# Carton lidding cell

**Who it is for**
We are a young company selling to food packers who still glue lids on trays by hand. The first cells go straight to pilot customers. Each will teach us something, so the next unit must be able to change without tooling to write off. We plan 20 a year.

**What it does**
A floor-standing cell takes flat carton lids from a stack, glues them, lays them on filled trays and folds the flaps down.

**The work**
- Tray: 470 × 256 × 203 mm, up to 8 kg filled. It runs right to left on a belt 615 mm above the floor and arrives up to 15 mm off the centre line.
- Lid blank: 550 × 336 × 3 mm, under 0.3 kg, with four 40 mm flaps and a tab at each corner.
- Rate: 10 trays a minute.
- Customers use hot melt; every flap must be pressed within 3 s of gluing.
- At least 250 blanks per filling.
- Other tray sizes will follow. They may need hand adjustment and exchange parts, but no new frame.

**Where it stands**
- Floor space up to 3.0 m along the line by 3.2 m deep; height up to 3.2 m.
- Mass up to 1,200 kg, for the customers' forklifts.
- Supply: 400 V three-phase, 16 A, 4.8 kW in use; air at 6 bar.
- Food packing hall, 10 to 35 °C, card dust, wiped down daily.

**Safety**
- No reach to moving parts from any side while it runs.
- Emergency stop to ISO 13850, electrics to IEC 60204-1.

**Cost**
- Parts and assembly up to €60,000 per cell.

**Design reasoning**

Ten trays a minute gives me 6 s per lid, and the glue gives me 3 s of that. The lid weighs almost nothing. What must move is the tool that holds it flat, lowers it and folds four flaps and four corner tabs. I budget 18 kg for that head.

**Carrying a lid over the glue**

A six-axis arm could do it, but one that swings 18 kg over this reach would take about half of the €60,000. The path needs only two straight moves, back and down, so I choose a gantry: a carriage on two rails under the hood and a vertical mast through it.

The glue could travel with the head. But a heated hose must not bend tighter than 200 mm, while the cable chains turn at 62 mm, and the hose would flex with every tray. So the gun stands still and shoots upward, and the head draws the blank across it. Rails carry the blank's short ends 17 mm above the nozzles.

The blank table lies above the conveyor at 1,056 mm, 238 mm over the tray's top. A table behind the conveyor at belt height would make the head lift every lid over the tray's edge. From above, the lid travels 645 mm forward, is lifted 8 mm clear of the rails and then goes down. The two front rails are in the way of that descent, so air cylinders draw each one 80 mm aside. Their runners then stand 313 mm from the centre, and the raised end folders reach 304 mm, which leaves 9 mm.

**Three servos and many cylinders**

Head, mast and carriage come to about 59 kg. Covering 645 mm in 0.8 s at a top speed of 1.25 m/s takes 4.4 m/s², or 260 N. A 2.4 N m servo through a 5:1 reducer and a pulley of 20.7 mm radius gives 2.4 × 5 / 0.0207 × 0.9 = 520 N.

The hanging 34 kg weighs 334 N and needs 606 N when accelerated upward at 8 m/s². The 3.2 N m lift servo gives 700 N. Its spring brake holds 4.5 × 5 / 0.0207 = 1,090 N. Both pulleys have a bearing at the far end too, so that belt pull doesn't hang on the reducers' shafts alone.

Each gantry beam is 60 × 80 × 6 tube with 1,426 mm free span. Half the carriage, 289 N at the middle, bends it about 0.07 mm. Welding will distort the frame far more than that, so the rails lie on ground pads, shimmed into one plane afterwards.

The melter is rated 3 kW of the 4.8 kW, and servos are dear. A move gets a servo only if it needs a controlled path: travel, lift, and the shuttle that pushes blanks forward. Apart from the conveyor, the other fifteen moves have two end positions and get air cylinders: four folders, four tab pushers, two opening rails, the blank picker and four tray stops.

**Folding before the glue sets**

Eight cups hold the lid against a pressure plate 2 mm smaller than the tray all round. Four small upright cylinders wipe the corner tabs down. The short folders follow, with wings that hold the tabs round the corner, and then the long folders press their flaps over them. The long folders' ends step back 3 mm, one ply, because there they press on flap and tab together. Each 25 mm cylinder gives 295 N at a 37.5 mm lever, or 11 N m, which is about 240 N on the flap 45 mm below the hinge.

**Feeding blanks by weight**

The magazine slopes 17.5° down to the picker. A follower of about 16 kg rolls behind the stack and pushes with 16 × 9.81 × sin 17.5° = 47 N, without a motor. For refilling it is drawn back and parked on two index plungers. A 40 mm cylinder on an 80 mm crank swings the picker through 77°. It is weakest when it starts to pull away from the stack: 633 N × 58 mm = 37 N m.

**Conveyor and stops**

Four full trays and the belt weigh about 42 kg. At a friction of 0.25 they need 102 N; the gearmotor gives 30 N m at 40 mm, or 750 N. If two trays queue at the gate, they press with 40 N on two fingers. At the 55 mm tip that is 1.1 N m each, against 1.5 N m from the cylinder. An 8 kg tray arriving at 0.38 m/s also strikes with 0.6 J; how far that turns the fingers has to be worked out. Bent flares open the guides' mouth for trays that arrive off centre.

**Making twenty a year**

Nothing here pays for a mould. The frame is welded 304 tube, sawn and drilled, with laser-cut plates, because it is wiped daily. Hollow sections also keep the mass down. The hood sits above 2 m, away from the wiping, so cost decides for painted mild steel there. The main plates of carriage and head are 6061 aluminium, and the mast is drawn as a sawn extrusion. The guide brackets have curved cheeks under a shelf; at 160 a year I have them sintered in PA12. Side guards are 8 mm polycarbonate.

I buy the servos, reducers, rails, belts, cylinders, melter, guns and switchgear. The cabinet sits between the rear posts. The lift motor's cables, the head's signal cable and its air tube climb the left rear post and cross the gantry chain; signals and air go on through the mast's chain and down its bore.

The frame is welded first, and the low frame is bolted in on shims. The conveyor's frame comes in from the side as a unit. Cabinet, picker and table follow, then mast and carriage from above, and the head through the open front. Hood, magazine and upper guards close the cell, and the melter goes beside it. The head comes off with four screws, finds its place on two pins, and has one plug and one air passage. That serves both repair and a change of format.

**Check against the brief**

- Tray, blank and belt height: met, with the belt at 615 mm. Off-centre trays: met, the flares take 17 mm against 15 mm.
- Rate: to be tested. The planned head moves take about 4.7 s a lid, with the picker working while the head folds. But the next tray needs 575 mm / 0.38 m/s = 1.5 s from the gate, and if gluing waits for it, a lid takes about 5.2 s of the 6 s.
- Glue: about 2.5 s to the last flap. To be tested; this is the tightest figure in the cell.
- Blanks: met, 280 in 840 mm for the 250 asked.
- Other sizes: to be tested with the first new format. The magazine takes blanks 430 to 570 mm long and up to 386 mm wide. Guides, table bars and magazine sides slide; head, follower and the table gun with its fixed nozzles are exchanged.
- Floor space: met as drawn, 2.71 × 2.84 m of 3.0 × 3.2 m over flares, melter, front feet and magazine, which leaves the tunnels 0.29 m. Height: met, 2.88 m of 3.2 m with the mast fully up.
- Mass: 1,040 kg budgeted, which leaves 160 kg for the door, tunnels and clamp asked for below; to be weighed.
- Power: to be tested. The motors' ratings add up to 2.5 kW beside the melter's 3 kW and 0.24 kW at 24 V, so 4.8 kW can hold only if they never all work at their rating. The melter's maker must say whether the 3 kW covers the guns' 0.92 kW. Air: the forces above take the full 6 bar; pressure losses and air use are still to be calculated.
- Hall: stainless steel, sealed rail blocks and an IP54 cabinet suit it, but the rails are plain bearing steel and must be kept oiled. The cabinet's heat at 35 °C needs a sum; wear in card dust is to be tested.
- Guarding: missed. The front is open, so before release the cell must get its own door between the front posts, wired to the safety relay and locked until all moves have stopped. The tray openings, 380 mm wide, let an arm reach the folders, so both need a tunnel as well, as long as a reach assessment asks. At the outfeed it must run on past the belt, which ends 650 mm from the folders, while an arm reaches 850 mm. The infeed's must also cover the two hot glue guns outside the guard. With the follower parked and few blanks left, a hand reaches the picker through the magazine, so a switch on the safety relay must stop the cell then.
- Emergency stop and electrics: to be tested. Three two-channel buttons vent the air and brake the drives; torque is cut 0.3 s later. On its spring brake alone the gantry needs about 70 mm from full speed once the brake has closed. One belt carries the mast, so the head must be lowered before anyone works under it. As a belt can break, no cell may leave without a spring-closed clamp on its carriage that grips the mast's rail when torque is cut; its margin over the 334 N, its place and its air, which mustn't vent sooner, have to be worked out.
- Tooling: to be tested. There is no mould to write off, only simple drilling jigs, but the mast's section with its eight-sided bore isn't a common stock one and may need an extrusion die. The mast must therefore be sawn from stock 70 mm square bar and deep-hole drilled 46 mm wide over its 1.13 m, which costs more machining.
- Cost: not costed; parts and assembly must be priced against the €60,000 before release. The gantry instead of an arm, cylinders instead of servos, the weight-fed magazine and the painted hood serve it; the door, tunnels, switch, clamp and drilled mast add to it. The model doesn't have the door, the tunnels, the magazine's switch, the clamp or the drilled mast yet.

design.py (build123d, millimetres) builds the pieces and their assembly, and ends with product, the parts list, where each made piece names the folder of its shop programs. Its other words: bodies: what moves as one, the first standing still; joins: how the copies of a body hold; joints: a tree, each at 0 in the pose drawn; stops: copies that meet at the end of a range; loops: pins that close a linkage; couples: gears, screws, belts and cables; cables: drawn only; order: each copy with the way it comes from, and how far; show: about six seconds of the product at work; slings: cloth or cord fast to two bodies; yearly: how many are made in a year; spec: the ratings, loads, sizes and flows of such a product; drives: what moves each axis; tools: tool points with their payload; tolerances: datums, sizes and fits that matter, by piece. Part 1 of 6:

FILE: design.py
"""Carton lidding gantry cell: takes a flat lid from a magazine, glues it, lays it on a tray and folds its four flaps."""

import math
from contextlib import contextmanager

from build123d import *


# Stock sheet and plate
T2, T3, T5, T6, T8, T10, T13, T16, T19 = 1.9, 3.04, 4.76, 6.35, 7.94, 9.53, 12.7, 15.88, 19.05
BEND_R = 4  # inside radius of all bends
TUBE_WALL, WASHER = 3, 1.6  # of all small hollow sections; of plain and wide washers
OTHER_WASHERS = {"Heavy washer": (6.4, 17, 3), "Small washer": (4.3, 9, 0.8)}  # DIN 7349 M6, over wide holes and slots; ISO 7089 M4
RIVET_NUT = {5: (7, 10.5, 5.5), 6: (9, 12, 6.5)}  # hole, length as set, thread
WELD_GAP = 1.2  # of a plate that is welded into a tube, both sides together
SHIM, PACKING = 2, 3  # laminated shims, peeled to measure: under the gantry's rails; between the posts and what is bolted between them
CLEAR = {4: 4.5, 5: 5.5, 6: 6.6, 8: 9, 10: 11, 24: 25}  # clearance holes, ISO 273
PITCH = {4: 0.7, 5: 0.8, 6: 1, 8: 1.25, 10: 1.5, 12: 1.75, 16: 2, 24: 3}

# The work: tray and lid blank, on the centre line of conveyor, table and head
LINE_Y = 545
TRAY_L, TRAY_W, TRAY_H = 470, 256, 203
TRAY_X = (-572, 0, 575, 1141)
FLAP, CARD = 40, 3
SLIT, TAB_RELIEF, LAP_X = 9, 3, 190  # long flaps end short of the folders' wings and are creased one ply further out over the tabs
BLANK_L, BLANK_W = TRAY_L + 2 * FLAP, TRAY_W + 2 * FLAP
BLANK_STEP, TRAY_RUN = 645, 250  # from the waiting blank to the one under the head; as far as the first tray can go on the belt
LIFT_OFF, OVERTRAVEL = 8, 10  # the head lifts the glued lid so far before the rails open; from a working position to its buffer

# Frame
FRAME, POST, WALL = 1430, 90, 6
OUTER_X, POST_X, INNER_X = FRAME / 2, (FRAME - POST) / 2, FRAME / 2 - POST
FRONT_Y, REAR_Y, SPAN = POST / 2, FRAME - POST / 2, FRAME - 2 * POST
POST_Z, TOP_Z, BEAM_H, BEAM_W = 100, 2055, 120, 60
BEAM_Z = TOP_Z - BEAM_H
STUB = 116  # the top frame overhangs the rear posts
DEPTH = FRAME + STUB
GUSSET, REAR_GUSSET, GUSSET_X = (190, 185), (250, 240), (636, 676)
FOOT_W, FOOT_L, FOOT_R, FOOT_EDGE = 140, 290, 20, 38
STEM_D, STEM_SPIGOT, STEM_SHOULDER, STEM_TOP = 27, 20, 78, 165  # the thread inside the post lets each foot out by 30
BOX_W, BOX_H, BOX_D, BOX_Z = 246, 386, 94, 1383  # operator's box on the right front post
POST_HOLE, POST_HOLE_Z, DROP_HOLE, DROP_AT = 48, 925, 24, (656, 125)  # cable ways up the rear posts and down to the box
SCREEN_W, SCREEN_H, SCREEN_Z, STOP_BUTTON_Z, RESET_Y = 190, 140, 70, -110, 70

# Low frame
LOW_Z, LOW_H, LOW_W, LOW_END = 85, 150, 68, 95
LOW_HOLE, LOW_PITCH, LOW_FIRST, LOW_EDGE, LOW_X = 30, 96, 161, 32, INNER_X - PACKING
LOW_CROSS_Y, LOW_CROSS_L, LOW_SLANT = 237, 1218, 58
LOW_BOLT_Z, EARTH_Z, EARTH_X = (122, 202), 258, -520  # earth studs on the rear posts and the conveyor

# Hood, guards
HOOD_H, HOOD_LIP, HOOD_SCREW_X, HOOD_SCREW_Z = 275, 30, 517, 202
HOOD_BOLT, HOOD_SIDE_Z = 22, (50, 225)
PANE, PANE_L, PANE_X, TAB = 8, 1230, 690, 50  # pane thickness
TAB_Z, TAB_HOLE = (179, 594, 1009, 1424, 1839), 30
PANE_Z = (130, 868, 1928)
TUNNEL_Y, TUNNEL_Z = (355, 735), 395

# Rear frame and magazine; the magazine's own y runs into the stack, its z up the first blank
LEAN, REAR_TUBE = 17.5, 50
SIN, COS, TAN = (f(math.radians(LEAN)) for f in (math.sin, math.cos, math.tan))
MAGAZINE_Y, MAGAZINE_Z = 1786, 1170
MAGAZINE = Pos(0, MAGAZINE_Y, MAGAZINE_Z) * Rot(LEAN, 0, 0)
REAR_RAIL_Z, REAR_RAIL_HOLE = (805, 993), 100
BED, BED_L, STACK_L, BED_SCREW_Y = 40, 980, 600, (20, 330, 640, 950)  # 280 blanks and their follower
FOLLOWER_H, FOLLOWER_RUN, WHEEL_D, WHEEL_W, WHEEL_Y = 250, 255, 30, 14, (22, 110)
FOLLOWER_L, FOLLOWER_GAP, WEIGHT_BAR = 128, 4, (80, 30)  # its cheeks' length, their height over the beds, and the bar between them
SLEW_PIN = (115, 39)  # a shoulder screw in each cheek keeps the follower square between the guides
FOLLOWER_STOP_Y, FOLLOWER_STOP_Z = STACK_L + FOLLOWER_RUN + T5 + 13 / 2, (20, 215)  # the heads of two M8 screws in each guide end its run
PLUNGER_AT, PLUNGER_PIN, PLUNGER_STROKE = (848, 60), 6, 9  # an index plunger in each guide parks it behind a full stack
BED_X = BLANK_L / 2 + 2 - BED / 2
WHEEL_X = BED_X - WHEEL_W / 2 - 1  # the faces that the follower's rollers stand on
CROSS_TUBE_Z = (-BED - REAR_TUBE / 2, -315)
BACK_TOP, BACK_SEAM, BACK_OPEN_X, BACK_OPEN_Z, BACK_SCREW_Z = 790, (560, 566), 300, 400, (-280, 110, 520, 606, 740)
WINDOW_SCREW_Z, APRON_SCREW_X, SIDE_SLOT = (200, 700), 200, (-10, 60)  # each side of the magazine can be set so far out and in
FLOOR_Z, FLOOR_TAB_X, FLOOR_TAB_Y, FLOOR_HOLE = REAR_RAIL_Z[0] + REAR_TUBE / 2, 680, (1630, 1790), (590, 1660)
STATION_X, STATION_Z, STATION_BOLT = 560, 60, 44  # stop buttons beside the magazine
RETAINER_X, RETAINER_Z, LAP = 86, -20, 6
SIDE_LAP, SIDE_LIP_W, SIDE_LIP_Z = 4, 16, (40, 220)
CLIP_GAP = (3, 12, 19)  # from the stack up to the top clip's tongue, its shoulders and its ends
CLIP_TOP, CLIP_SCREW_X, CLIP_SCREW_Z, CLIP_SLOT = 453, 270, 425, (-50, 6)

# Conveyor
SIDE_X, SIDE_Z, SIDE_T, CONVEYOR_W = (-955, 1419), (402, 625), T6, 320
BELT_Z, BELT_T, BELT_W = 615, 8, 276
ROLLER_D, ROLLER_X, AXLE_L = 60, (-908, 1372), CONVEYOR_W - 2 * SIDE_T  # the belt passes the end plates within 5
ROLLER_Z = BELT_Z - BELT_T - ROLLER_D / 2
DRIVE_X, DRIVE_Z, DRIVE_D, UCF206_BOLTS = -834, 457, 30, 83
SHAFT_Y, KEYS = (-198, 306), ((0, 250), (258, 70))  # middle and length of each key
KEYWAY, KEYWAY_DEPTH = 7.98, 4  # P9
SPROCKET_D, SPROCKET_Y = 80, (-100, 0, 100)
CROSS_BAR, CROSS_BAR_X = 30, (-750, -250, 250, 750, 1250)
RETURN_X, RETURN_Z, RETURN_W = (-766, 130, 750), ROLLER_Z - ROLLER_D - BELT_T, 272  # the snub roller and two that carry the return run
WORM_RATIO, WEAR_W, WEAR_H, WEAR_T = 15, 36, 12, 5
STRIP_W, STRIP_H, STRIP_Y = 25, 10, (-110, 0, 110)
STAND_X, STAND_Y, STAND_D, SLEEVE_D, SLEEVE_H = LOW_X - LOW_EDGE, 2 * LOW_PITCH, 42, 45, 138
STAND_H, STAND_STUD = SIDE_Z[0] - T13 - LOW_Z - LOW_H, 50
GUARD_BOLT = 100
WORM_OFFSET, WORM_Y, WORM_Z, MOTOR_BOLT_R = 63, 100, 95, 74  # reducer size 63

# Slotted profile, 40 x 40 with 8 mm slots; guides
PROFILE, SLOT, LIP = 40, 8.2, 4.3
GUIDE_X, GUIDE_Z, GUIDE_Y = (-963, 1440), 685, TRAY_W / 2 + 1 + PROFILE / 2
BRACKET_X, BRACKET_Z, BRACKET_OUT, BRACKET_BOLT_Z = (-735, -240, 420, 1095), 642, 56, (-40, -85)
BRACKET_WALL, GUIDE_PLATE_X, GUIDE_PLATE_L = 7, (-175, 445), (130, 76)
GUIDE_POST_D, GUIDE_POST_H, GUIDE_ROD_D, GUIDE_ROD_L, GUIDE_BLOCK = 26, 85, 12, 228, 15

# Tray stops, about the finger's pivot
FINGER_FACE, FINGER_L, FINGER_CRANK, FINGER_SWING, FINGER_BORE = 6, 55, 19, 80, 8
STOP_PIN = (-FINGER_CRANK * math.sin(math.radians(FINGER_SWING / 2)), -FINGER_CRANK * math.cos(math.radians(FINGER_SWING / 2)))
STOP_ANCHOR, STOP_SCREW_X, STOP_LEVER_X = (250, STOP_PIN[1]), 45, 288

# Glue guns
GUN_X, GUN_Z, GUN_BOLT, GUN_HALF, GUN_COLUMN = 945, 795, 22, 20, 20
INSULATOR_D, INSULATOR_H = 18, 10  # each gun stands off on ceramic spacers
NOZZLE_X, TABLE_GUN_BOLT_X = (70, 208, 254), 140  # stitches on the long flaps, over the tray and over the tabs; beads on the short flaps

# Blank table
TABLE_BEAM, TABLE_BEAM_L, TABLE_BEAM_Z, TABLE_ARM = 50, 1350, 940, 120
PROFILE_Y, PROFILE_L, PROFILE_BOLT_X = (235, 800, 900, 1195), (1140, 1000), (-450, 0, 450)
PROFILE_TOP = TABLE_BEAM_Z + TABLE_BEAM / 2 + PROFILE
TABLE_Z, BAR_X, BAR_W, BAR_H = 1056, 412, 55, 20
LEDGE, LEDGE_H, LEDGE_T, LEDGE_X, LEDGE_BLOCK_X = 50, 20, 4, 280, 254
OPENING_RAIL_X, RUNNER_W, RUNNER_T = LEDGE_X + 0.5, 16, 6  # the front rails stand wider and lower, so that the blank meets no step
RAMP_L, RAMP_H, RUNNER_SINK = 20, 3, 2  # lead-in of each runner; its screws lie so deep
OPENING_RAIL_Z = TABLE_Z - RUNNER_T + LEDGE_T
BAR_CLAMP = (50, 36, 20)
FRONT_LEDGE_Y, REAR_LEDGE_Y = (215, 820), (868, 1650)
LID_DROP = TABLE_Z - BELT_Z - TRAY_H
OPENING, OPENER_Z, OPENER_LUG_X, SHORT_RAIL_X = 80, 1015, 267, 295

# Profile rails: width, height, waist, screw hole, counterbore and its depth; blocks: height, width, length, steel length, hole pitches, thread and its depth
RAIL20, BLOCK20 = (20, 17.5, 14.6, 6, 9.5, 8.5), (30, 44, 77.5, 50.5, 36, 32, 5, 7.5)  # as Rexroth R1622
RAIL15, BLOCK15 = (15, 15, 11, 4.5, 7.5, 5.3), (28, 34, 61.4, 39.4, 26, 26, 4, 5)  # as HGH15CA
RAIL_PITCH, LONG_RAIL, GANTRY_RAIL, SHUTTLE_RAIL, SHORT_RAIL = 60, 980, 1060, 700, 160

# AT5 belts, 26-tooth pulleys
BELT_PITCH, TEETH, BELT_LAND, BELT_BACK, TOOTH_H = 5, 26, 0.6, 0.9, 1.2
PULLEY_R = TEETH * BELT_PITCH / (2 * math.pi)
WIDE_BELT, NARROW_BELT, BELT_GROOVE = 32, 16, 33
TAKE_UP = 4  # each belt's idler can be set by so much either way
KEY = {20: 6, 14: 5}  # DIN 6885, by the shaft
CLAMP_W, CLAMP_L, CLAMP_T, COVER_T, LIFT_COVER_T, CLAMP_BOLTS = 58, 80, 8, 12, 22, (44, 52)

# Servos: flange, reducer length, its spigot, bolt circle and thread, output shaft and its length, motor spigot, bolt circle, thread and shaft
SERVO80 = (80, 100, 60, 70, 6, 20, 50, 70, 90, 5, 19)
SERVO60 = (60, 72, 40, 52, 5, 14, 48, 50, 70, 4, 14)
RATIO, LIFT_MOTOR_L, TRAVEL_MOTOR_L, SHUTTLE_MOTOR_L = 5, 160, 160, 95
BUFFER_D, BUFFER_H, INSERT = 16, 15, (5, 8)
LIFT_BUFFER, GANTRY_BUFFER = (70, 22, 35, 36, 5), (110, 20, 30, 92, 6)  # block buffers: length, width, height, pitch and thread of their two screws
BUFFER_BASE, LEAD_IN = 5, 0.6  # a block buffer's steel plate; chamfer of bearing and spigot seats

# Shuttle
SHUTTLE_X, SHUTTLE_RAIL_Y, SHUTTLE_PULLEY_Y, SHUTTLE_BELT_Z = -120, 1285, (950, 1675), 1032
SHUTTLE_NOSE, SHUTTLE_CLAMP, SHUTTLE_RUN, SHUTTLE_TAB, SHUTTLE_TAB_W, FINGER_H = 50, 32, -30, 30, 36, 24
SHUTTLE_BACK, SHUTTLE_AHEAD = 175, 430  # behind the blank that the picker swings down; far enough to push a spoilt blank onto the front rails
SHUTTLE_PULLEY_X = SHUTTLE_X + SHUTTLE_RUN - PULLEY_R
SHUTTLE_Y = LINE_Y + BLANK_STEP + BLANK_W / 2 + SHUTTLE_NOSE + 0.5
SHUTTLE_BOLTS = [(x, y) for x in (-192, -88) for y in (PROFILE_Y[2], PROFILE_Y[3])]
SHUTTLE = (-SHUTTLE_BACK - OVERTRAVEL, SHUTTLE_AHEAD + OVERTRAVEL)
SHUTTLE_BUFFER_Y = (SHUTTLE_Y - SHUTTLE[1] - (SHUTTLE_TAB_W + BUFFER_D) / 2, SHUTTLE_Y - SHUTTLE[0] + (SHUTTLE_TAB_W + BUFFER_D) / 2)

# Picker: its shaft lies as far in front of the stack as under the table
PICK_OUT, PICK_SWING, PICK_CUP_X, PICK_CUP_Z, PICK_SHAFT_D = 130, 77, 33, 125, 20
PICK_DOWN = (MAGAZINE_Z - TABLE_Z + (1 - SIN) * PICK_OUT) / COS
PICK_Y, PICK_Z = MAGAZINE_Y - PICK_OUT * COS + PICK_DOWN * SIN, TABLE_Z - PICK_OUT
CRANK_X, CRANK_R, UCF204_BOLTS = 500, 80, 64
SIDE_ARM_BOLTS = [(y, z) for y in (-28, 28) for z in (1116, 1158)] + [(0, 1116), (0, 1217)]  # on the rear post, below and above the track

# Gantry under the hood
GANTRY_X, GANTRY_W, GANTRY_H, GANTRY_Z, GANTRY_RAIL_Y = 200, 60, 80, 1989, 845
PAD_W, PAD_H, BLOCK_SPAN, TRAVEL = 40, 15.6, 250, (-60, BLANK_STEP + OVERTRAVEL)
PAD_BOLT_Y = [k * 2 * RAIL_PITCH for k in range(-4, 5)]  # under the rail, between its screws
GANTRY_RAIL_Z = GANTRY_Z + GANTRY_H / 2 + SHIM + PAD_H
BRIDGE_Z, BRIDGE_X, BRIDGE_Y = GANTRY_RAIL_Z + BLOCK20[0], 225, 165
BRIDGE_TOP, BRIDGE_CABLE = BRIDGE_Z + T16, (-125, 130)
TRAVEL_PULLEY_Y, TRAVEL_PLATE, TRAVEL_BOLTS, STAY_AT, BUFFER_NOTCH = (255, 1430), 50, (60, 50), 39, 15
LOW_STAY_Y, GANTRY_BUFFER_Z = 25, BRIDGE_Z + T16 / 2  # the lower stays stand clear of the buffer's screws
TRAVEL_PULLEY_Z = BRIDGE_TOP + COVER_T - BELT_LAND + PULLEY_R
CHAIN_W, CHAIN_H, CHAIN_R, CHAIN_LINK, CHAIN_BOLT, CHAIN_FOOT = 50, 28, 62, 25, 15, 3
TRAY_CHAIN_X, TRAY_CHAIN_Y, TRAY_CHAIN_RUN, CHAIN_ARM_Y, CHANNEL_T = -330, 890, 362, 65, 3

# Mast and its carriage, about the mast's axis
MAST, MAST_BORE, MAST_Z, MAST_RAIL_Z, MAST_BOLT, MAST_DOWEL = 70, 46, (1543, 2676), 2125, 25, 29
LIFT, LIFT_BLOCK_Z = (-435, 65), (1785, 2035)
CHEEK_X, CHEEK_Y, CHEEK_Z = MAST / 2 + BLOCK20[0], (-50, 65), 1745
HOUSING_X, HOUSING_Y, HOUSING_Z = CHEEK_X - T13, (-178, -25), (1795, 1975)
HOUSING_BOLT_Y, HOUSING_BOLT_Z, HOUSING_FRONT_Z = -37, (1822, 1885, 1960), (1810, 1960)
CHEEK_TOP_Y, CHEEK_REAR_Z, BUMPER_Z = (-35, 50), (1830, 1910, 1990), (1757, 1780)
LIFT_PULLEY_Z, IDLER_D, LIFT_REACH, CAP_BOLT_R = 1885, 60, 55, 27
IDLER_R = IDLER_D / 2 + BELT_BACK
IDLER_Y = -MAST / 2 - CLAMP_T - BELT_LAND - IDLER_R
IDLER_Z = (LIFT_PULLEY_Z - PULLEY_R - IDLER_R, LIFT_PULLEY_Z + PULLEY_R + IDLER_R)
LIFT_PULLEY_Y = IDLER_Y - LIFT_REACH
CLAMP_Z = (CHEEK_Z - LIFT[1] - CLAMP_L / 2, 2630)
LIFT_BUFFER_Y, BUFFER_POST_H = -57, CLAMP_Z[1] - CLAMP_L / 2 + LIFT[0] - LIFT_BUFFER[2] - BRIDGE_TOP
BUMPER_T, BUMPER_TAPER = 25, 3
BUMPER_POCKET = (84, LIFT_BUFFER[2], 21, 7)  # width, height, depth and corner radius
CHAIN_TOP, CHAIN_END, CHAIN_BRACKET_H, CHAIN_BRACKET_BOLT = 2850, 37, 100, (22, 24)
CHAIN_Y = -MAST / 2 + T3 + CHAIN_H / 2

# Head, about the middle of the pressure plate's underside
HEAD_Z, HEAD_SPACER, HEAD_SPACER_AT = 1125, 53, (165, 95)
DECK = T5 + HEAD_SPACER  # underside of the head plate
DECK_TOP, DECK_X, DECK_Y = DECK + T13, 250, 115
CUP_D, CUP_H, CUP_X, CUP_Y, CUP_PROUD = 38, 33, (-205, -86, 86, 205), 70, 2
TAB_PAD, TAB_STROKE = 16, 60
TAB_PUSHER = (258, TRAY_W / 2 + CARD + 0.5 + TAB_PAD / 2)  # the pad passes one ply from the tab's crease
COLUMN_W, COLUMN_Y, COLUMN_BOLT_X = 60, 40, 18
PILLAR_D, PILLAR_AT, VALVE_X = 18, (50, 40), 76
PILLAR_H, LOCATOR_AT = 56, (30, 42)
TOOL_PLATE, POCKET, POCKET_X = (180, 110), (14, 6.35, 6), 76  # pockets in the front edge: length, width, depth
FLANGE_Z = MAST_Z[0] - T16
HEAD_POST_X, HEAD_POST, EJECTOR_X, EJECTOR_BOLT, VALVES_BOLT, VALVES_H = 137, (20, 28), 85, 26, 62, 45
SPACER_D, SPACER_BORE, SLEEVE_BORE = 12, 7, 9
# Folders: y across the crease (outward is negative), z over the blank
HINGE, LEVER, ANCHOR = (-8, 30), (-51, 25), (60, 283)
FOLDER_GAP, FOLDER_H, FOLDER_T, FOLDER_ARM_X, LUG_X, LUG_BOLT_Y = 3.5, 32, T6, 35, 36.1, (22, 38)
STEP_X, WING = LAP_X - 20, 10  # the long folders step back one ply from here; the short folders' wings reach so far round the corner
CLEVIS_REACH, CLEVIS_BASE, CLEVIS_FLOOR, CLEVIS_W, CLEVIS_L, CLEVIS_GAP, CLEVIS_EAR, CLEVIS_BOLT = 28, 9, 12, 28, 46, 12, 19, 16
TOOL_Z = FLANGE_Z - PILLAR_H - T19 - HEAD_Z

# Air cylinders between two eyes: bore, stroke, across, neck, barrel, eye to eye when drawn in, rod, pin, eye width
FOLD_CYLINDER = (25, 60, 32, 28, 125, 222.3, 10, 8, 11.6)  # with the flap down, 1.4 of its stroke are left to press the glue
STOP_CYLINDER = (16, 25, 20, 14, 130, 237.5, 6, 6, 7.6)
PICK_CYLINDER = (40, 100, 52, 34, 250, 430.8, 16, 8, 11.6)  # its two cushioned ends are those of the swing

# Cabinet between the rear posts
CABINET_X, CABINET_Y, CABINET_Z, CABINET_BOLT_Z, GEAR_PLATE = INNER_X - PACKING, (1350, 1600), (274, 824), (340, 770), (1120, 480)
GEAR_Y, HANDLE_D = CABINET_Y[0] + 20, 48
GEAR = {  # width, height, depth, place on the mounting plate
    "Breaker block": (160, 85, 70, (320, -130)), "Contactor": (45, 85, 95, (190, -130), (130, -130)),
    "Power supply": (65, 125, 125, (20, -130)), "Safety relay": (45, 100, 115, (-80, -130)), "Terminal block": (320, 60, 50, (-330, -130)),
    "Servo drive": (60, 170, 170, (-470, 90), (-380, 90), (-290, 90)), "Inverter": (70, 150, 140, (-170, 90)), "Motion controller": (240, 100, 90, (150, 90))}
GLAND_X, GLAND_Y = (-545, -485, -455, -395, -365, -305, -275, 330, 360, 390, 420, 450, 540, 570, -580, 510, 150, 120), 1395  # in the top
LOW_GLAND_X, LOW_GLAND_Y = (-590, -560, -530, -500, -470), 1570  # in the floor
ISLAND_AT, AIR_UNIT_AT, INLET_AT, ISOLATOR_AT, SIDE_GLAND_AT = (260, 1540), (1520, 530), (1500, 350), (1530, 725), (1460, 660)

# Melter and its stand
STAND_AT, STAND_W, STAND_L, STAND_TOP, STAND_LEG, STAND_LEG_Z = (-985, 1608), 346, 562, 545, 50, 70
APRON_H, ARCH_H, MELTER_BOLTS = 205, 45, (220, 400)
OUTLET_X, OUTLET_Y, OUTLET_Z = 152, (65, 110, 155), 100  # the melter's hose outlets, on its side


# ---------------------------------------------------------------- features

RIGHT, LEFT, BACK, FRONT, UP, DOWN = (Vector(v) for v in ((1, 0, 0), (-1, 0, 0), (0, 1, 0), (0, -1, 0), (0, 0, 1), (0, 0, -1)))
BASE, CUT, BOTH = (Align.CENTER, Align.CENTER, Align.MIN), Mode.SUBTRACT, (-1, 1)
DRILLED = []  # the hole table of the piece last built


def grid(xs, ys, zs):
    """All points with these coordinates; each is a number or several."""
    xs, ys, zs = ([v] if isinstance(v, (int, float)) else v for v in (xs, ys, zs))
    return [Vector(x, y, z) for x in xs for y in ys for z in zs]


def pair(half, middle=0):
    return middle - half, middle + half


def row(length, middle=0):
    """Where the screws of a profile rail stand."""
    count = (length - 14) // RAIL_PITCH + 1
    return [middle + (k - (count - 1) / 2) * RAIL_PITCH for k in range(count)]


def square(circle):
    """Half the pitch of four holes on a bolt circle, to both sides."""
    return pair(circle / 2 / math.sqrt(2))


def block(xs, ys, zs, mode=Mode.ADD):
    with Locations((sum(xs) / 2, sum(ys) / 2, sum(zs) / 2)):
        Box(abs(xs[1] - xs[0]), abs(ys[1] - ys[0]), abs(zs[1] - zs[0]), mode=mode)


def boss(d, length, way, points, mode=Mode.ADD):
    with Locations(*[Plane(p, z_dir=way) for p in points]):
        Cylinder(d / 2, length, align=BASE, mode=mode)


def bore(d, length, way, points):
    boss(d, length, way, points, CUT)


def pilot(d, depth, way, points):
    """A blind hole that ends in the drill's point."""
    bore(d, depth, way, points)
    with Locations(*[Plane(Vector(p) + way * depth, z_dir=way) for p in points]):
        Cone(d / 2, 0, 0.3 * d, align=BASE, mode=CUT)


def drill(d, depth, way, points, sink=0, ream=False, blind=False):
    """Drilled holes; sink is the diameter of a 90 degree countersink."""
    (pilot if blind else bore)(d, depth, way, points)
    if sink:
        with Locations(*[Plane(p, z_dir=way) for p in points]):
            Cone(sink / 2, d / 2, (sink - d) / 2, align=BASE, mode=CUT)
    DRILLED.extend(dict(at=Vector(p), way=way, d=d, depth=depth, sink=sink, ream=ream, blind=blind) for p in points)


def tap(d, depth, way, points, blind=False, pitch=None):
    """Tapped holes, plain at the major diameter; a blind one has its pilot three pitches deeper."""
    lead = pitch or PITCH[d]
    bore(d, depth, way, points)
    if blind:
        pilot(round(d - lead, 1), depth + 3 * lead, way, points)
    DRILLED.extend(dict(at=Vector(p), way=way, d=d, depth=depth, lead=lead, blind=blind) for p in points)


def rivet_holes(piece):
    """Countersunk holes in a tube's wall, for its rivet nuts."""
    for d, way, points in RIVETED[piece]:
        drill(RIVET_NUT[d][0], TUBE_WALL, way, points, sink=RIVET_NUT[d][0] + 1)


def outline(*points, r=0):
    with BuildSketch() as shape:
        Polygon(*points, align=None)
        if r:
            fillet(shape.vertices(), r)
    return shape.sketch if shape.sketch.faces()[0].normal_at().Z > 0 else Sketch([-shape.sketch.faces()[0]])


def tube(w, h, wall):
    """Hollow section, its outside corners rounded by one wall."""
    with BuildSketch() as shape:
        RectangleRounded(w, h, wall)
        Rectangle(w - 2 * wall, h - 2 * wall, mode=CUT)
    return shape.sketch


def infill(w, h, wall):
    """A plate that goes into a hollow section, clear of its rounded inside corners. It is tacked against two walls, and the weld fills what the tube's tolerance leaves."""
    with BuildSketch() as shape:
        with Locations((WELD_GAP / 2 - 0.05, WELD_GAP / 2 - 0.05)):
            RectangleRounded(w - 2 * wall - WELD_GAP, h - 2 * wall - WELD_GAP, wall + 1)
    return shape.sketch


def folded(t, *middle):
    """Section of bent sheet along its middle line."""
    line = [Vector(p) for p in middle]
    normals = [UP.cross((b - a).normalized()) for a, b in zip(line, line[1:])]
    mitres = [normals[0], *((m + n) / (1 + m.dot(n)) for m, n in zip(normals, normals[1:])), normals[-1]]
    left, right = ([p + m * side * t / 2 for p, m in zip(line, mitres)] for side in (1, -1))
    with BuildSketch() as shape:
        Polygon(*[(p.X, p.Y) for p in right + left[::-1]], align=None)
        for k, (m, n) in enumerate(zip(normals, normals[1:]), 1):
            inside, outside = (left[k], right[k]) if m.cross(n).Z > 0 else (right[k], left[k])
            fillet(shape.vertices().sort_by_distance(inside)[0], BEND_R)
            fillet(shape.vertices().sort_by_distance(outside)[0], BEND_R + t)
    return shape.sketch


def wrapped(*wheels):
    """The outline round circles (x, y, r), taken anticlockwise; one with a negative r presses in from outside."""
    touch = []
    for (x0, y0, r0), (x1, y1, r1) in zip(wheels, wheels[1:] + wheels[:1]):
        touch.append(math.atan2(y1 - y0, x1 - x0) - math.acos((r0 - r1) / math.hypot(x1 - x0, y1 - y0)))
    on = lambda wheel, a: (wheel[0] + wheel[2] * math.cos(a), wheel[1] + wheel[2] * math.sin(a))
    with BuildSketch() as shape:
        with BuildLine():
            for k, wheel in enumerate(wheels):
                come, go = touch[k - 1], touch[k]
                ThreePointArc(on(wheel, come), on(wheel, come + (go - come) % math.copysign(math.tau, wheel[2]) / 2), on(wheel, go))
                Line(on(wheel, go), on(wheels[(k + 1) % len(wheels)], go))
        make_face()
    return shape.sketch


def spot(track, s, left=0.0):
    """The point s along a track (start, heading, then straight lengths and (radius, degrees to the left)), and so far to its left."""
    (x, y), a = track[0], math.radians(track[1])
    for move in track[2:]:
        length = move[0] * math.radians(abs(move[1])) if isinstance(move, tuple) else move
        run = s if move is track[-1] and s > length else min(s, length)
        if isinstance(move, tuple):
            r = math.copysign(move[0], move[1])
            x, y, a = x + r * (math.sin(a + run / r) - math.sin(a)), y - r * (math.cos(a + run / r) - math.cos(a)), a + run / r
        else:
            x, y = x + run * math.cos(a), y + run * math.sin(a)
        s -= run
    return x - left * math.sin(a), y + left * math.cos(a)


def marks(track):
    """How far along a track each of its moves ends."""
    lengths = [m[0] * math.radians(abs(m[1])) if isinstance(m, tuple) else m for m in track[2:]]
    return [sum(lengths[:k]) for k in range(len(lengths) + 1)]


def beside(track, left):
    """The lines and arcs that run so far to the left of a track."""
    ends = marks(track)
    return [Edge.make_three_point_arc(*(spot(track, s, left) for s in (a, (a + b) / 2, b))) if isinstance(move, tuple)
            else Edge.make_line(spot(track, a, left), spot(track, b, left)) for move, a, b in zip(track[2:], ends, ends[1:])]


def toothed(track, side, first=0.0, endless=True, fewer=0):
    """Section of an AT5 belt along its pitch line, the teeth on that side."""
    length = marks(track)[-1]
    flank = ((-1.8, BELT_LAND), (-1.25, BELT_LAND + TOOTH_H), (1.25, BELT_LAND + TOOTH_H), (1.8, BELT_LAND))
    teeth = [spot(track, (first + k * BELT_PITCH + u) % length, side * h) for k in range(round(length / BELT_PITCH) - 2 * fewer) for u, h in flank]
    back = beside(track, -side * BELT_BACK)
    if endless:
        return Face(Wire(back), [Wire.make_polygon(teeth)])
    ends = [[spot(track, s, -side * BELT_BACK), spot(track, s, side * BELT_LAND)] for s in (0, length)]
    return Face(Wire(back + Wire.make_polygon(ends[0] + teeth + ends[1][::-1], close=False).edges()))


def slotted_section():
    """Corners of the 40 x 40 profile, with a T-slot in each face."""
    half = PROFILE / 2
    lip = [(SLOT / 2, half), (SLOT / 2, half - LIP), (10, half - LIP), (10, half - 6.5), (3.7, half - 12.8)]
    side = [(half - 2, half), *lip, *[(-x, y) for x, y in lip[::-1]], (2 - half, half)]
    return [(x * c - y * s, x * s + y * c) for c, s in ((1, 0), (0, 1), (-1, 0), (0, -1)) for x, y in side]


def corners(count, r, first=0):
    return [(r * math.cos(a), r * math.sin(a)) for a in (math.radians(first + 360 * k / count) for k in range(count))]


def core_section():
    """The profile's core hole, which takes an M8 tap."""
    return corners(16, 3.4)


def on_slope(z, inset=0):
    """The y at which the rear frame's sloping face, or a plane so far inside it, has the height z."""
    return MAGAZINE_Y - (z - MAGAZINE_Z) * TAN - inset / COS


# ---------------------------------------------------------------- frame

RIVETED = {  # thread, direction and places of the rivet nuts in each thin-walled tube
    "Rear table beam": [(5, FRONT, grid(CRANK_X, TABLE_BEAM / 2, pair(CLEVIS_BOLT)))],
    "Hood corner": [(6, RIGHT, grid(-POST / 2, 0, HOOD_SIDE_Z)), (6, FRONT, grid(0, POST / 2, HOOD_SIDE_Z))],
    "Rear strut": [(6, FRONT, grid(0, 0, BACK_SCREW_Z)), *((6, way, grid(-way.X * REAR_TUBE / 2, -REAR_TUBE / 2, WINDOW_SCREW_Z)) for way in (RIGHT, LEFT))],
    "Lower rear rail": [(6, way, grid(-way.X * REAR_TUBE / 2, (REAR_RAIL_HOLE, 3 * REAR_RAIL_HOLE), 0)) for way in (RIGHT, LEFT)],
    "Magazine cross tube": [(6, FRONT, grid(pair(APRON_SCREW_X), REAR_TUBE / 2, 0)), (6, DOWN, grid(pair(RETAINER_X), -5, REAR_TUBE / 2))],
    "Magazine bed": [(5, DOWN, grid(0, BED_SCREW_Y, (BED - STRIP_H) / 2))]}


def make_front_post():
    with BuildPart() as p:
        extrude(Plane.XY.offset(POST_Z) * tube(POST, POST, WALL), TOP_Z - POST_Z)
        tap(6, WALL, RIGHT, grid(-POST / 2, 0, LOW_BOLT_Z))
    return p.part


def make_rear_post():
    with BuildPart() as p:
        add(make_front_post())
        tap(6, WALL, RIGHT, grid(-POST / 2, 0, (EARTH_Z, *CABINET_BOLT_Z)) + [Vector(-POST / 2, y, z) for y, z in SIDE_ARM_BOLTS])
        drill(POST_HOLE, WALL, RIGHT, grid(-POST / 2, 0, POST_HOLE_Z))
    return p.part


def make_foot_pad():
    with BuildPart() as p:
        extrude(infill(POST, POST, WALL), T8)
        bore(CLEAR[24], T8, UP, grid(0, 0, 0))
        drill(10, T8, DOWN, grid(24, 24, T8))  # vent and drain
    return p.part


def make_rear_post_cap():
    """The cables leave the post through it"""
    with BuildPart() as p:
        extrude(infill(POST, POST, WALL), T6)
        bore(POST_HOLE, T6, UP, grid(0, 0, 0))
    return p.part


def make_post_cap():
    with BuildPart() as p:
        extrude(infill(POST, POST, WALL), T10)
        tap(6, T10, DOWN, grid(pair(HOOD_BOLT), 0, T10))
    return p.part


def make_top_cross_beam():
    with BuildPart() as p:
        extrude(Plane.YZ * tube(BEAM_W, BEAM_H, WALL), SPAN / 2, both=True)
    return p.part


def make_top_side_beam():
    with BuildPart() as p:
        extrude(Plane.XZ * tube(POST, BEAM_H, WALL), SPAN / 2, both=True)
        for way in (UP, DOWN):
            drill(DROP_HOLE, WALL, way, grid(DROP_AT[0] - POST_X, DROP_AT[1] - FRAME / 2, -way.Z * BEAM_H / 2))
    return p.part


def make_beam_stub():
    with BuildPart() as p:
        extrude(Plane.XZ * tube(POST, BEAM_H, WALL), STUB / 2, both=True)
        tap(6, WALL, DOWN, grid(pair(HOOD_BOLT), (STUB - POST) / 2, BEAM_H / 2))
    return p.part


def make_stub_cap():
    with BuildPart() as p:
        extrude(Plane.XZ * infill(POST, BEAM_H, WALL), T5 / 2, both=True)
    return p.part


def gusset(long, high):
    with BuildPart() as p:
        extrude(Plane.YZ * outline((0, 0), (0, -high), (10, -high), (long, -10), (long, 0)), T6 / 2, both=True)
    return p.part


def make_gusset():
    return gusset(*GUSSET)


def make_rear_gusset():
    return gusset(*REAR_GUSSET)


def make_arm_gusset():
    return gusset(TABLE_ARM - 10, 55)


def make_guard_tab():
    with BuildPart() as p:
        with BuildSketch(Plane.YZ):
            with Locations((TAB / 2, 0)):
                Rectangle(TAB, 30)
            fillet(vertices().group_by(Axis.X)[-1], 12)
        extrude(amount=T8 / 2, both=True)
        tap(8, T8, RIGHT, grid(-T8 / 2, TAB_HOLE, 0))
    return p.part


def make_foot_plate():
    with BuildPart() as p:
        with BuildSketch():
            with Locations((FOOT_EDGE - FOOT_W / 2, 0)):
                RectangleRounded(FOOT_W, FOOT_L, FOOT_R)
            Circle(STEM_SPIGOT / 2 + 0.15, mode=CUT)
        extrude(amount=T10)
    return p.part


def make_foot_stem():
    with BuildPart() as p:
        boss(STEM_SPIGOT, T10 - 2, DOWN, grid(0, 0, T10))
        boss(STEM_D, STEM_SHOULDER - T10, UP, grid(0, 0, T10))
        boss(24, STEM_TOP - STEM_SHOULDER, UP, grid(0, 0, STEM_SHOULDER))
        chamfer(p.edges().group_by(Axis.Z)[-1], 2)
    return p.part


def make_table_arm():
    with BuildPart() as p:
        extrude(Plane.XZ * tube(TABLE_BEAM, TABLE_BEAM, TUBE_WALL), TABLE_ARM / 2, both=True)
    return p.part


def table_beam(clevis):
    with BuildPart() as p:
        extrude(Plane.YZ * tube(TABLE_BEAM, TABLE_BEAM, TUBE_WALL), TABLE_BEAM_L / 2, both=True)
        drill(CLEAR[6], TUBE_WALL, DOWN, grid(PROFILE_BOLT_X, 0, TABLE_BEAM / 2))
        drill(12, TUBE_WALL, UP, grid(PROFILE_BOLT_X, 0, -TABLE_BEAM / 2))  # lets the screws' heads through
        if clevis:
            rivet_holes("Rear table beam")
    return p.part


def make_front_table_beam():
    return table_beam(False)


def make_rear_table_beam():
    return table_beam(True)


def make_gantry_beam():
    with BuildPart() as p:
        extrude(Plane.XZ.offset(-BEAM_W) * tube(GANTRY_W, GANTRY_H, WALL), -(DEPTH - 2 * BEAM_W))
        for y in TRAVEL_PULLEY_Y:
            drill(CLEAR[8], GANTRY_W, RIGHT, grid(-GANTRY_W / 2, pair(TRAVEL_BOLTS[0] / 2, y), pair(TRAVEL_BOLTS[1] / 2)))
        tap(6, WALL, DOWN, grid(0, [GANTRY_RAIL_Y + y for y in PAD_BOLT_Y], GANTRY_H / 2))
    return p.part


def make_rail_pad():
    """Ground flat and parallel, then levelled on shims after the frame is welded"""
    with BuildPart() as p:
        Box(PAD_W, GANTRY_RAIL + 10, PAD_H, align=BASE)
        tap(5, PAD_H, DOWN, grid(0, row(GANTRY_RAIL), PAD_H))
        drill(CLEAR[6], PAD_H, DOWN, grid(0, PAD_BOLT_Y, PAD_H), sink=14.4)
    return p.part


def make_chain_tray():
    with BuildPart() as p:
        block(pair(32), (BEAM_W / 3, DEPTH - BEAM_W / 3), (0, 20))
        block(pair(32 - CHANNEL_T), (0, DEPTH), (CHANNEL_T, 20), CUT)
        drill(CLEAR[5], CHANNEL_T, UP, grid(pair(CHAIN_BOLT), TRAY_CHAIN_Y - 12, 0))
    return p.part


def make_operator_box():
    """A tray that opens to +x; its four corners are welded."""
    w, h, inset = (BOX_W - T3) / 2, (BOX_H - T3) / 2, BEND_R + T3
    with BuildPart() as p:
        extrude(folded(T3, (BOX_D, -w), (T3 / 2, -w), (T3 / 2, w), (BOX_D, w)), BOX_H / 2 - inset - 1, both=True)
        extrude(Plane.XZ * folded(T3, (BOX_D, -h), (T3 / 2, -h), (T3 / 2, h), (BOX_D, h)), BOX_W / 2 - inset - 1, both=True)
        bore(DROP_HOLE, T3, UP, grid(DROP_AT[0] - INNER_X, DROP_AT[1] - POST - BOX_W / 2, BOX_H / 2 - T3))  # cable
    return p.part


def make_operator_plate():
    with BuildPart() as p:
        with BuildSketch(Plane.YZ):
            RectangleRounded(BOX_W, BOX_H, BEND_R)
            with Locations((0, SCREEN_Z)):
                RectangleRounded(SCREEN_W - 28, SCREEN_H - 28, 3, mode=CUT)
            with Locations((0, STOP_BUTTON_Z), (RESET_Y, STOP_BUTTON_Z)):
                Circle(22.3 / 2, mode=CUT)  # IEC 60947-5-1 panel hole
        extrude(amount=T5)
        tap(4, T5, LEFT, grid(T5, pair(SCREEN_W / 2 - 7), pair(SCREEN_H / 2 - 7, SCREEN_Z)))
    return p.part


# ---------------------------------------------------------------- low frame

LOW_TIP = LOW_END + (LOW_W - BEND_R - T3) / math.tan(math.radians(LOW_SLANT))


def make_low_side_beam():
    """Channel with its web at x = 0, outside; y as in the frame."""
    h, root = (LOW_H - T3) / 2, -BEND_R - T3
    with BuildPart() as p:
        extrude(Plane.XZ.offset(-LOW_END) * folded(T3, (-LOW_W, h), (-T3 / 2, h), (-T3 / 2, -h), (-LOW_W, -h)), -(FRAME - 2 * LOW_END))
        for end, tip in ((LOW_END, LOW_TIP), (FRAME - LOW_END, FRAME - LOW_TIP)):
            extrude(outline((root, end), (-LOW_W, end), (-LOW_W, tip)), LOW_H, both=True, mode=CUT)
        bore(LOW_HOLE, LOW_H, UP, grid(-LOW_EDGE, [LOW_FIRST + k * LOW_PITCH for k in range(12)], -LOW_H / 2))
    return p.part


def make_low_cross_beam():
    h = (LOW_H - 3 * T3) / 2
    with BuildPart() as p:
        extrude(Plane.YZ * folded(T3, (LOW_W, h), (T3 / 2, h), (T3 / 2, -h), (LOW_W, -h)), LOW_CROSS_L / 2, both=True)
        bore(LOW_HOLE, LOW_H, UP, grid([k * LOW_PITCH for k in range(-5, 6)], LOW_EDGE, -LOW_H / 2))
    return p.part


def make_corner_bracket():
    """One leg on the post's inner face, at x = 0; the other closes the side beam's slanted end."""
    sin, cos = math.sin(math.radians(LOW_SLANT)), math.cos(math.radians(LOW_SLANT))
    knee = LOW_END - FRONT_Y - (T3 / 2 + (BEND_R + T3 / 2) * cos) / sin
    with BuildPart() as p:
        extrude(folded(T3, (-T3 / 2, -20), (-T3 / 2, knee), (-T3 / 2 - 80 * sin, knee + 80 * cos)), LOW_H / 2, both=True)
        bore(CLEAR[8], T3, LEFT, grid(0, 0, pair((LOW_BOLT_Z[1] - LOW_BOLT_Z[0]) / 2)))
    return p.part


def make_stand_post():
    with BuildPart() as p:
        boss(LOW_HOLE - 0.4, T3, DOWN, grid(0, 0, 0))
        Cylinder(STAND_D / 2, STAND_H, align=BASE)
        boss(24, STAND_STUD, UP, grid(0, 0, STAND_H))
        chamfer(p.edges().group_by(Axis.Z)[-1], 2)
    return p.part


def make_stand_sleeve():
    with BuildPart() as p:
        Cylinder(SLEEVE_D / 2, SLEEVE_H, align=BASE)
        tap(24, 42, UP, grid(0, 0, 0), blind=True)
        drill(8, SLEEVE_D, RIGHT, grid(-SLEEVE_D / 2, 0, SLEEVE_H - 25))  # for a tommy bar
    return p.part


# ---------------------------------------------------------------- hood and guards

def make_hood_corner():
    """Its two faces with nuts look to -x and +y; turned a quarter, it serves each corner."""
    with BuildPart() as p:
        extrude(tube(POST, POST, TUBE_WALL), HOOD_H)
        rivet_holes("Hood corner")
    return p.part


def make_hood_corner_base():
    with BuildPart() as p:
        extrude(infill(POST, POST, TUBE_WALL), T5)
        bore(CLEAR[6], T5, UP, grid(pair(HOOD_BOLT), 0, 0))
    return p.part


def hood_panel(length):
    """Face on y = 0; the end flanges lie against the corners."""
    x = (length - T2) / 2
    with BuildPart() as p:
        extrude(folded(T2, (-x, 60), (-x, T2 / 2), (x, T2 / 2), (x, 60)), HOOD_H)
        bore(CLEAR[6], length, RIGHT, grid(-length / 2, POST / 2, HOOD_SIDE_Z))
    return p.part


def make_hood_side_panel():
    return hood_panel(DEPTH - 2 * POST)


def make_hood_rear_panel():
    return hood_panel(SPAN)


def make_hood_front_panel():
    """Comes off with two screws."""
    with BuildPart() as p:
        extrude(Plane.YZ * folded(T2, (T2 / 2, 0), (T2 / 2, HOOD_H - T2 / 2), (HOOD_LIP, HOOD_H - T2 / 2)), SPAN / 2 - 2, both=True)
        bore(CLEAR[8], T2, BACK, grid(pair(HOOD_SCREW_X), 0, HOOD_SCREW_Z))
    return p.part


def make_hood_keeper():
    """Angle behind the front panel, its heel on the corner's inner face"""
    with BuildPart() as p:
        extrude(folded(T3, (-T3 / 2, 60), (-T3 / 2, T2 + T3 / 2), (HOOD_SCREW_X - INNER_X - 20, T2 + T3 / 2)), 105, both=True)
        bore(CLEAR[6], T3, LEFT, grid(0, POST / 2, pair((HOOD_SIDE_Z[1] - HOOD_SIDE_Z[0]) / 2)))
        bore(CLEAR[8], T3, BACK, grid(HOOD_SCREW_X - INNER_X, T2, pair(HOOD_SCREW_Z - HOOD_H / 2)))
    return p.part


def guard(z0, z1, notch=None, skip=None):
    """A pane between the posts of one side; y and z as in the frame."""
    with BuildPart() as p:
        block(pair(PANE / 2), pair(PANE_L / 2, FRAME / 2), (z0, z1))
        if notch:
            extrude(Plane.YZ * outline(*notch, r=10), PANE, both=True, mode=CUT)
        holes = grid(PANE / 2, pair(SPAN / 2 - TAB_HOLE, FRAME / 2), [z for z in TAB_Z if z0 < z < z1])
        drill(11, PANE, LEFT, [h for h in holes if (h.Y, h.Z) != skip])  # wide, for the pane grows with heat
    return p.part


def make_lower_guard():
    (y0, y1), top = TUNNEL_Y, PANE_Z[1] + 50
    return guard(PANE_Z[0], PANE_Z[1] - 2, [(y0, TUNNEL_Z), (y1, TUNNEL_Z), (y1, top), (y0, top)])


def make_left_guard():
    return guard(PANE_Z[1] + 2, PANE_Z[2])


def make_right_guard():
    y, (z0, z1) = POST + BOX_W + 8, pair(BOX_H / 2 + 8, BOX_Z)
    return guard(PANE_Z[1] + 2, PANE_Z[2], [(0, z0), (y, z0), (y, z1), (0, z1)], (POST + TAB_HOLE, TAB_Z[3]))


# ---------------------------------------------------------------- rear frame and magazine

def make_rear_strut():
    """In the magazine's axes, cut level at both ends."""
    level = lambda z: Plane((0, 0, (z - MAGAZINE_Z) / COS), z_dir=(0, SIN, COS))
    with BuildPart() as p:
        extrude(Pos(0, -REAR_TUBE / 2) * tube(REAR_TUBE, REAR_TUBE, TUBE_WALL), 1000, both=True)
        split(bisect_by=level(BEAM_Z), keep=Keep.BOTTOM)
        split(bisect_by=level(REAR_RAIL_Z[0] - REAR_TUBE / 2), keep=Keep.TOP)
        rivet_holes("Rear strut")
    return p.part

def rear_rail(z):
    """From the post at y = 0 to the strut."""
    with BuildPart() as p:
        extrude(Plane.XZ * tube(REAR_TUBE, REAR_TUBE, TUBE_WALL), -600)
        split(bisect_by=Plane((0, on_slope(z, REAR_TUBE) - FRAME, 0), z_dir=(0, COS, SIN)), keep=Keep.BOTTOM)
        if z == REAR_RAIL_Z[0]:
            rivet_holes("Lower rear rail")
    return p.part


def make_lower_rear_rail():
    return rear_rail(REAR_RAIL_Z[0])


def make_upper_rear_rail():
    return rear_rail(REAR_RAIL_Z[1])


WINDOW_HOLES = [(MAGAZINE * Pos(0, -REAR_TUBE / 2, z)).position for z in WINDOW_SCREW_Z] + grid(0, (FRAME + REAR_RAIL_HOLE, FRAME + 3 * REAR_RAIL_HOLE), REAR_RAIL_Z[0])


def make_rear_window():
    z0, z1 = REAR_RAIL_Z[0] - 20, BEAM_Z - 5
    with BuildPart() as p:
        extrude(Plane.YZ * outline((FRAME + 5, z0), (on_slope(z0, 5), z0), (on_slope(z1, 5), z1), (FRAME + 5, z1), r=5), PANE / 2, both=True)
        drill(8, PANE, LEFT, [h + RIGHT * PANE / 2 for h in WINDOW_HOLES])
    return p.part


def make_magazine_cross_tube():
    with BuildPart() as p:
        extrude(Plane.YZ * tube(REAR_TUBE, REAR_TUBE, TUBE_WALL), OUTER_X - REAR_TUBE, both=True)
        rivet_holes("Magazine cross tube")
    return p.part


def make_magazine_bed():
    with BuildPart() as p:
        extrude(Plane.XZ.offset(REAR_TUBE) * tube(BED, BED - STRIP_H, TUBE_WALL), -(BED_L + REAR_TUBE))
        rivet_holes("Magazine bed")
    return p.part


def make_bed_strip():
    with BuildPart() as p:
        block((-10, BED_L), pair(STRIP_W / 2), (0, STRIP_H))
        drill(CLEAR[5], STRIP_H, DOWN, grid(BED_SCREW_Y, 0, STRIP_H), sink=12.2)
    return p.part


def make_magazine_guide():
    """Side guide of the stack and strut of its bed in one plate"""
    low, foot = CROSS_TUBE_Z[1] - REAR_TUBE / 2, T3 + T10
    with BuildPart() as p:
        with BuildSketch(Plane.YZ):
            add(outline((foot, low), (70, low), (BED_L, -BED), (BED_L, 300), (0, 300), (0, 4 - BED), (foot, 4 - BED)))
            with Locations((440, 145)):  # the slew pins run on the band below the windows
                with GridLocations(410, 1, 2, 1):
                    RectangleRounded(350, 180, 30, mode=CUT)
            add(outline((70, -265), (630, -80), (70, -80), r=20), mode=CUT)
        extrude(amount=T5 / 2, both=True)
        bore(CLEAR[8], T5, RIGHT, grid(-T5 / 2, FOLLOWER_STOP_Y, FOLLOWER_STOP_Z))
        tap(12, T5, RIGHT, grid(-T5 / 2, *PLUNGER_AT), pitch=1.5)
    return p.part


def make_side_lip():
    """On the guide's front edge, level with the cups: it holds the stack, lets the first blank rise and bow out, and stops the follower."""
    with BuildPart() as p:
        with BuildSketch(Plane.XZ):
            with Locations((0, sum(SIDE_LIP_Z) / 2)):
                RectangleRounded(SIDE_LIP_W, SIDE_LIP_Z[1] - SIDE_LIP_Z[0], 3)
        extrude(amount=T3)
    return p.part


def make_magazine_foot():
    """About the middle between its two screws."""
    half = (CROSS_TUBE_Z[0] - CROSS_TUBE_Z[1]) / 2
    with BuildPart() as p:
        with BuildSketch(Plane.XZ):
            with Locations((24, 0)):
                RectangleRounded(128, 2 * half + 46, 4)
            with Locations(*[(sum(SIDE_SLOT) / 2, z) for z in pair(half)]):
                SlotCenterToCenter(SIDE_SLOT[1] - SIDE_SLOT[0], CLEAR[8], mode=CUT)
        extrude(amount=T10 / 2, both=True)
    return p.part


def make_follower_plate():
    """Rolls down the beds between the guides, and pushes the stack with 45 N."""
    with BuildPart() as p:
        with BuildSketch(Plane.XZ):
            with Locations((0, LAP + FOLLOWER_GAP + FOLLOWER_H / 2)):
                RectangleRounded(2 * BED_X + BED - 1, FOLLOWER_H, 6)
            with Locations((0, FOLLOWER_H - 35)):
                SlotOverall(120, 32, mode=CUT)  # hand hold
        extrude(amount=-T5)
    return p.part


def make_follower_cheek():
    with BuildPart() as p:
        extrude(Plane.YZ * outline((T5, FOLLOWER_GAP), (FOLLOWER_L, FOLLOWER_GAP), (FOLLOWER_L, 42), (T5, 110)), T13 / 2, both=True)
        tap(12, T13, RIGHT, grid(-T13 / 2, WHEEL_Y, WHEEL_D / 2), pitch=1.5)
        tap(6, T13, RIGHT, grid(-T13 / 2, *SLEW_PIN))
    return p.part


def make_follower_weight():
    """Lies low between the rollers, so that the follower stands on the slope by itself"""
    with BuildPart() as p:
        block(pair(WHEEL_X - T13), (FOLLOWER_L - WEIGHT_BAR[0], FOLLOWER_L), (FOLLOWER_GAP, FOLLOWER_GAP + WEIGHT_BAR[1]))
    return p.part


def make_rear_floor():
    """Closes the rear frame from below, from the cabinet to the magazine's lower tube"""
    x, ear, y = OUTER_X - REAR_TUBE - 2, CABINET_X + 4, (FRAME + 4, CABINET_Y[1] + 6, on_slope(FLOOR_Z, REAR_TUBE) - 3)
    half = [(ear, y[1]), (ear, y[0]), (x, y[0]), (x, y[2])]
    with BuildPart() as p:
        extrude(outline(*half, *[(-a, b) for a, b in half[::-1]], r=3), -T3)
        bore(CLEAR[8], T3, DOWN, grid(pair(FLOOR_TAB_X - TAB_HOLE), FLOOR_TAB_Y, 0))
        bore(DROP_HOLE, T3, DOWN, grid(*FLOOR_HOLE, 0))
    return p.part


def make_back_panel():
    low = CROSS_TUBE_Z[1] - REAR_TUBE / 2
    with BuildPart() as p:
        block(pair(OUTER_X - 5), (0, T3), (low, BACK_SEAM[0]))
        block(pair(BACK_OPEN_X), (0, T3), (low, BACK_OPEN_Z), CUT)
        bore(CLEAR[6], T3, BACK, grid(pair(OUTER_X - REAR_TUBE / 2), 0, BACK_SCREW_Z[:3]))
        bore(CLEAR[5], T3, BACK, grid(pair(CLIP_SCREW_X), 0, CLIP_SCREW_Z))
        for x in pair(STATION_X):
            bore(12, T3, BACK, grid(x, 0, STATION_Z))
            tap(4, T3, FRONT, grid(x, T3, pair(STATION_BOLT, STATION_Z)))
    return p.part


def make_upper_back_panel():
    with BuildPart() as p:
        block(pair(OUTER_X - 5), (0, T3), (BACK_SEAM[1], BACK_TOP))
        bore(CLEAR[6], T3, BACK, grid(pair(OUTER_X - REAR_TUBE / 2), 0, BACK_SCREW_Z[3:]))
    return p.part


def make_magazine_apron():
    with BuildPart() as p:
        block(pair(BACK_OPEN_X - 2), (0, T3), (CROSS_TUBE_Z[1] - REAR_TUBE / 2, -BED - 2))
        bore(CLEAR[6], T3, BACK, grid(pair(APRON_SCREW_X), 0, CROSS_TUBE_Z))
    return p.part


def make_top_clip():
    """Closes the opening over the stack, and its tongue keeps the blanks down; it slides up for wider blanks."""
    tongue, shoulder, end = (BLANK_W + gap for gap in CLIP_GAP)  # it doesn't lap the first blank, which rises as the picker swings
    half = [(50, tongue), (50, shoulder), (120, shoulder), (120, end), (BACK_OPEN_X + 10, end), (BACK_OPEN_X + 10, CLIP_TOP)]
    with BuildPart() as p:
        with BuildSketch(Plane.XZ):
            add(outline(*half, *[(-x, z) for x, z in half[::-1]], r=3))
            with Locations(*[(x, CLIP_SCREW_Z + sum(CLIP_SLOT) / 2) for x in pair(CLIP_SCREW_X)]):
                SlotCenterToCenter(CLIP_SLOT[1] - CLIP_SLOT[0], CLEAR[5], rotation=90, mode=CUT)
        extrude(amount=T3)
    return p.part


def make_tab_bracket():
    with BuildPart() as p:
        extrude(Plane.YZ * folded(T3, (-45, T3 / 2), (-1.5 * T3, T3 / 2), (-1.5 * T3, BED + RETAINER_Z + 12)), 12, both=True)
        bore(CLEAR[6], T3, UP, grid(0, -REAR_TUBE / 2 - 5, 0))
        bore(CLEAR[5], T3, FRONT, grid(0, -T3, BED + RETAINER_Z))
    return p.part


def make_retaining_tab():
    """The first blank's lower edge slips over it as the cups pull; its slot sets the lap."""
    with BuildPart() as p:
        with BuildSketch(Plane.XZ):
            add(outline((-12, RETAINER_Z - 14), (12, RETAINER_Z - 14), (12, LAP), (-12, LAP), r=3))
            with Locations((0, RETAINER_Z)):
                SlotCenterToCenter(10, CLEAR[5], rotation=90, mode=CUT)
        extrude(amount=T3)
    return p.part


# ---------------------------------------------------------------- melter stand

def make_stand_leg():
    with BuildPart() as p:
        extrude(tube(STAND_LEG, STAND_LEG, TUBE_WALL), STAND_TOP - T3 - STAND_LEG_Z)
    return p.part


def make_leg_pad():
    with BuildPart() as p:
        extrude(infill(STAND_LEG, STAND_LEG, TUBE_WALL), T13)
        tap(12, T13, DOWN, grid(0, 0, T13))
    return p.part


def apron(length, slot):
    with BuildPart() as p:
        with BuildSketch(Plane.XZ):
            x = length / 2 - STAND_LEG - 8
            with BuildLine():
                Polyline((-x, -APRON_H), (-length / 2, -APRON_H), (-length / 2, 0), (length / 2, 0), (length / 2, -APRON_H), (x, -APRON_H))
                ThreePointArc((x, -APRON_H), (0, ARCH_H - APRON_H), (-x, -APRON_H))
            make_face()
            if slot:
                with Locations((0, -22)):
                    SlotOverall(48, 10, mode=CUT)
        extrude(amount=T2, dir=FRONT)
    return p.part


def make_end_apron():
    return apron(STAND_W - 6, True)


def make_side_apron():
    return apron(STAND_L - 6, False)


def make_stand_top():
    with BuildPart() as p:
        with BuildSketch():
            RectangleRounded(STAND_W + 2 * T2, STAND_L + 2 * T2, 5)
            with GridLocations(*MELTER_BOLTS, 2, 2):
                Circle(CLEAR[8] / 2, mode=CUT)
        extrude(amount=T3)
    return p.part


# ---------------------------------------------------------------- conveyor; x and z as in the frame, y from its centre line

def conveyor_side(front):
    with BuildPart() as p:
        with BuildSketch(Plane.XZ):
            add(outline((SIDE_X[0], SIDE_Z[0]), (SIDE_X[1], SIDE_Z[0]), (SIDE_X[1], SIDE_Z[1]), (SIDE_X[0], SIDE_Z[1])))
            fillet(vertices().group_by(Axis.Y)[0], 12)
            with Locations((DRIVE_X, DRIVE_Z)):
                Circle(DRIVE_D / 2 + 5, mode=CUT)
        extrude(amount=SIDE_T / 2, both=True)
        face, way = (-SIDE_T / 2, BACK) if front else (SIDE_T / 2, FRONT)
        bore(CLEAR[10], SIDE_T, way, grid(pair(UCF206_BOLTS / 2, DRIVE_X), face, pair(UCF206_BOLTS / 2, DRIVE_Z)))
        drill(CLEAR[6], SIDE_T, way, grid(ROLLER_X, face, ROLLER_Z) + grid(RETURN_X, face, RETURN_Z), sink=13.4)
        tap(6, SIDE_T, way, grid(BRACKET_X, face, [BRACKET_Z + z for z in BRACKET_BOLT_Z]))
        if not front:
            tap(6, SIDE_T, way, grid(EARTH_X, face, SIDE_Z[0] + 28))
    return p.part


def make_conveyor_front_side():
    return conveyor_side(True)


def make_conveyor_rear_side():
    return conveyor_side(False)


def make_conveyor_end():
    with BuildPart() as p:
        block(pair(T3 / 2), pair(AXLE_L / 2), (SIDE_Z[0] + 12, BELT_Z - 3))
    return p.part


def make_conveyor_cross_bar():
    with BuildPart() as p:
        extrude(Plane.XZ * tube(CROSS_BAR, CROSS_BAR, TUBE_WALL), AXLE_L / 2, both=True)
    return p.part


def make_conveyor_bearer():
    with BuildPart() as p:
        with BuildSketch():
            RectangleRounded(78, 2 * STAND_Y + 60, 4)
            with GridLocations(1, 2 * STAND_Y, 1, 2):
                Circle(CLEAR[24] / 2 + 0.5, mode=CUT)
        extrude(amount=T13)
        drill(CLEAR[6], T13, UP, grid(0, pair(GUARD_BOLT), 0))
    return p.part


def make_drive_guard():
    """Closes the conveyor from below where the sprockets stand outside the cell"""
    with BuildPart() as p:
        with BuildSketch():
            add(outline((SIDE_X[0] + 2 * T3, 1 - AXLE_L / 2), (30 - STAND_X, 1 - AXLE_L / 2), (30 - STAND_X, AXLE_L / 2 - 1), (SIDE_X[0] + 2 * T3, AXLE_L / 2 - 1), r=4))
        extrude(amount=T3)
        bore(CLEAR[6], T3, UP, grid(-STAND_X, pair(GUARD_BOLT), 0))
    return p.part


CARRIER_X = (CROSS_BAR_X[0] - 50, CROSS_BAR_X[-1] + 60)
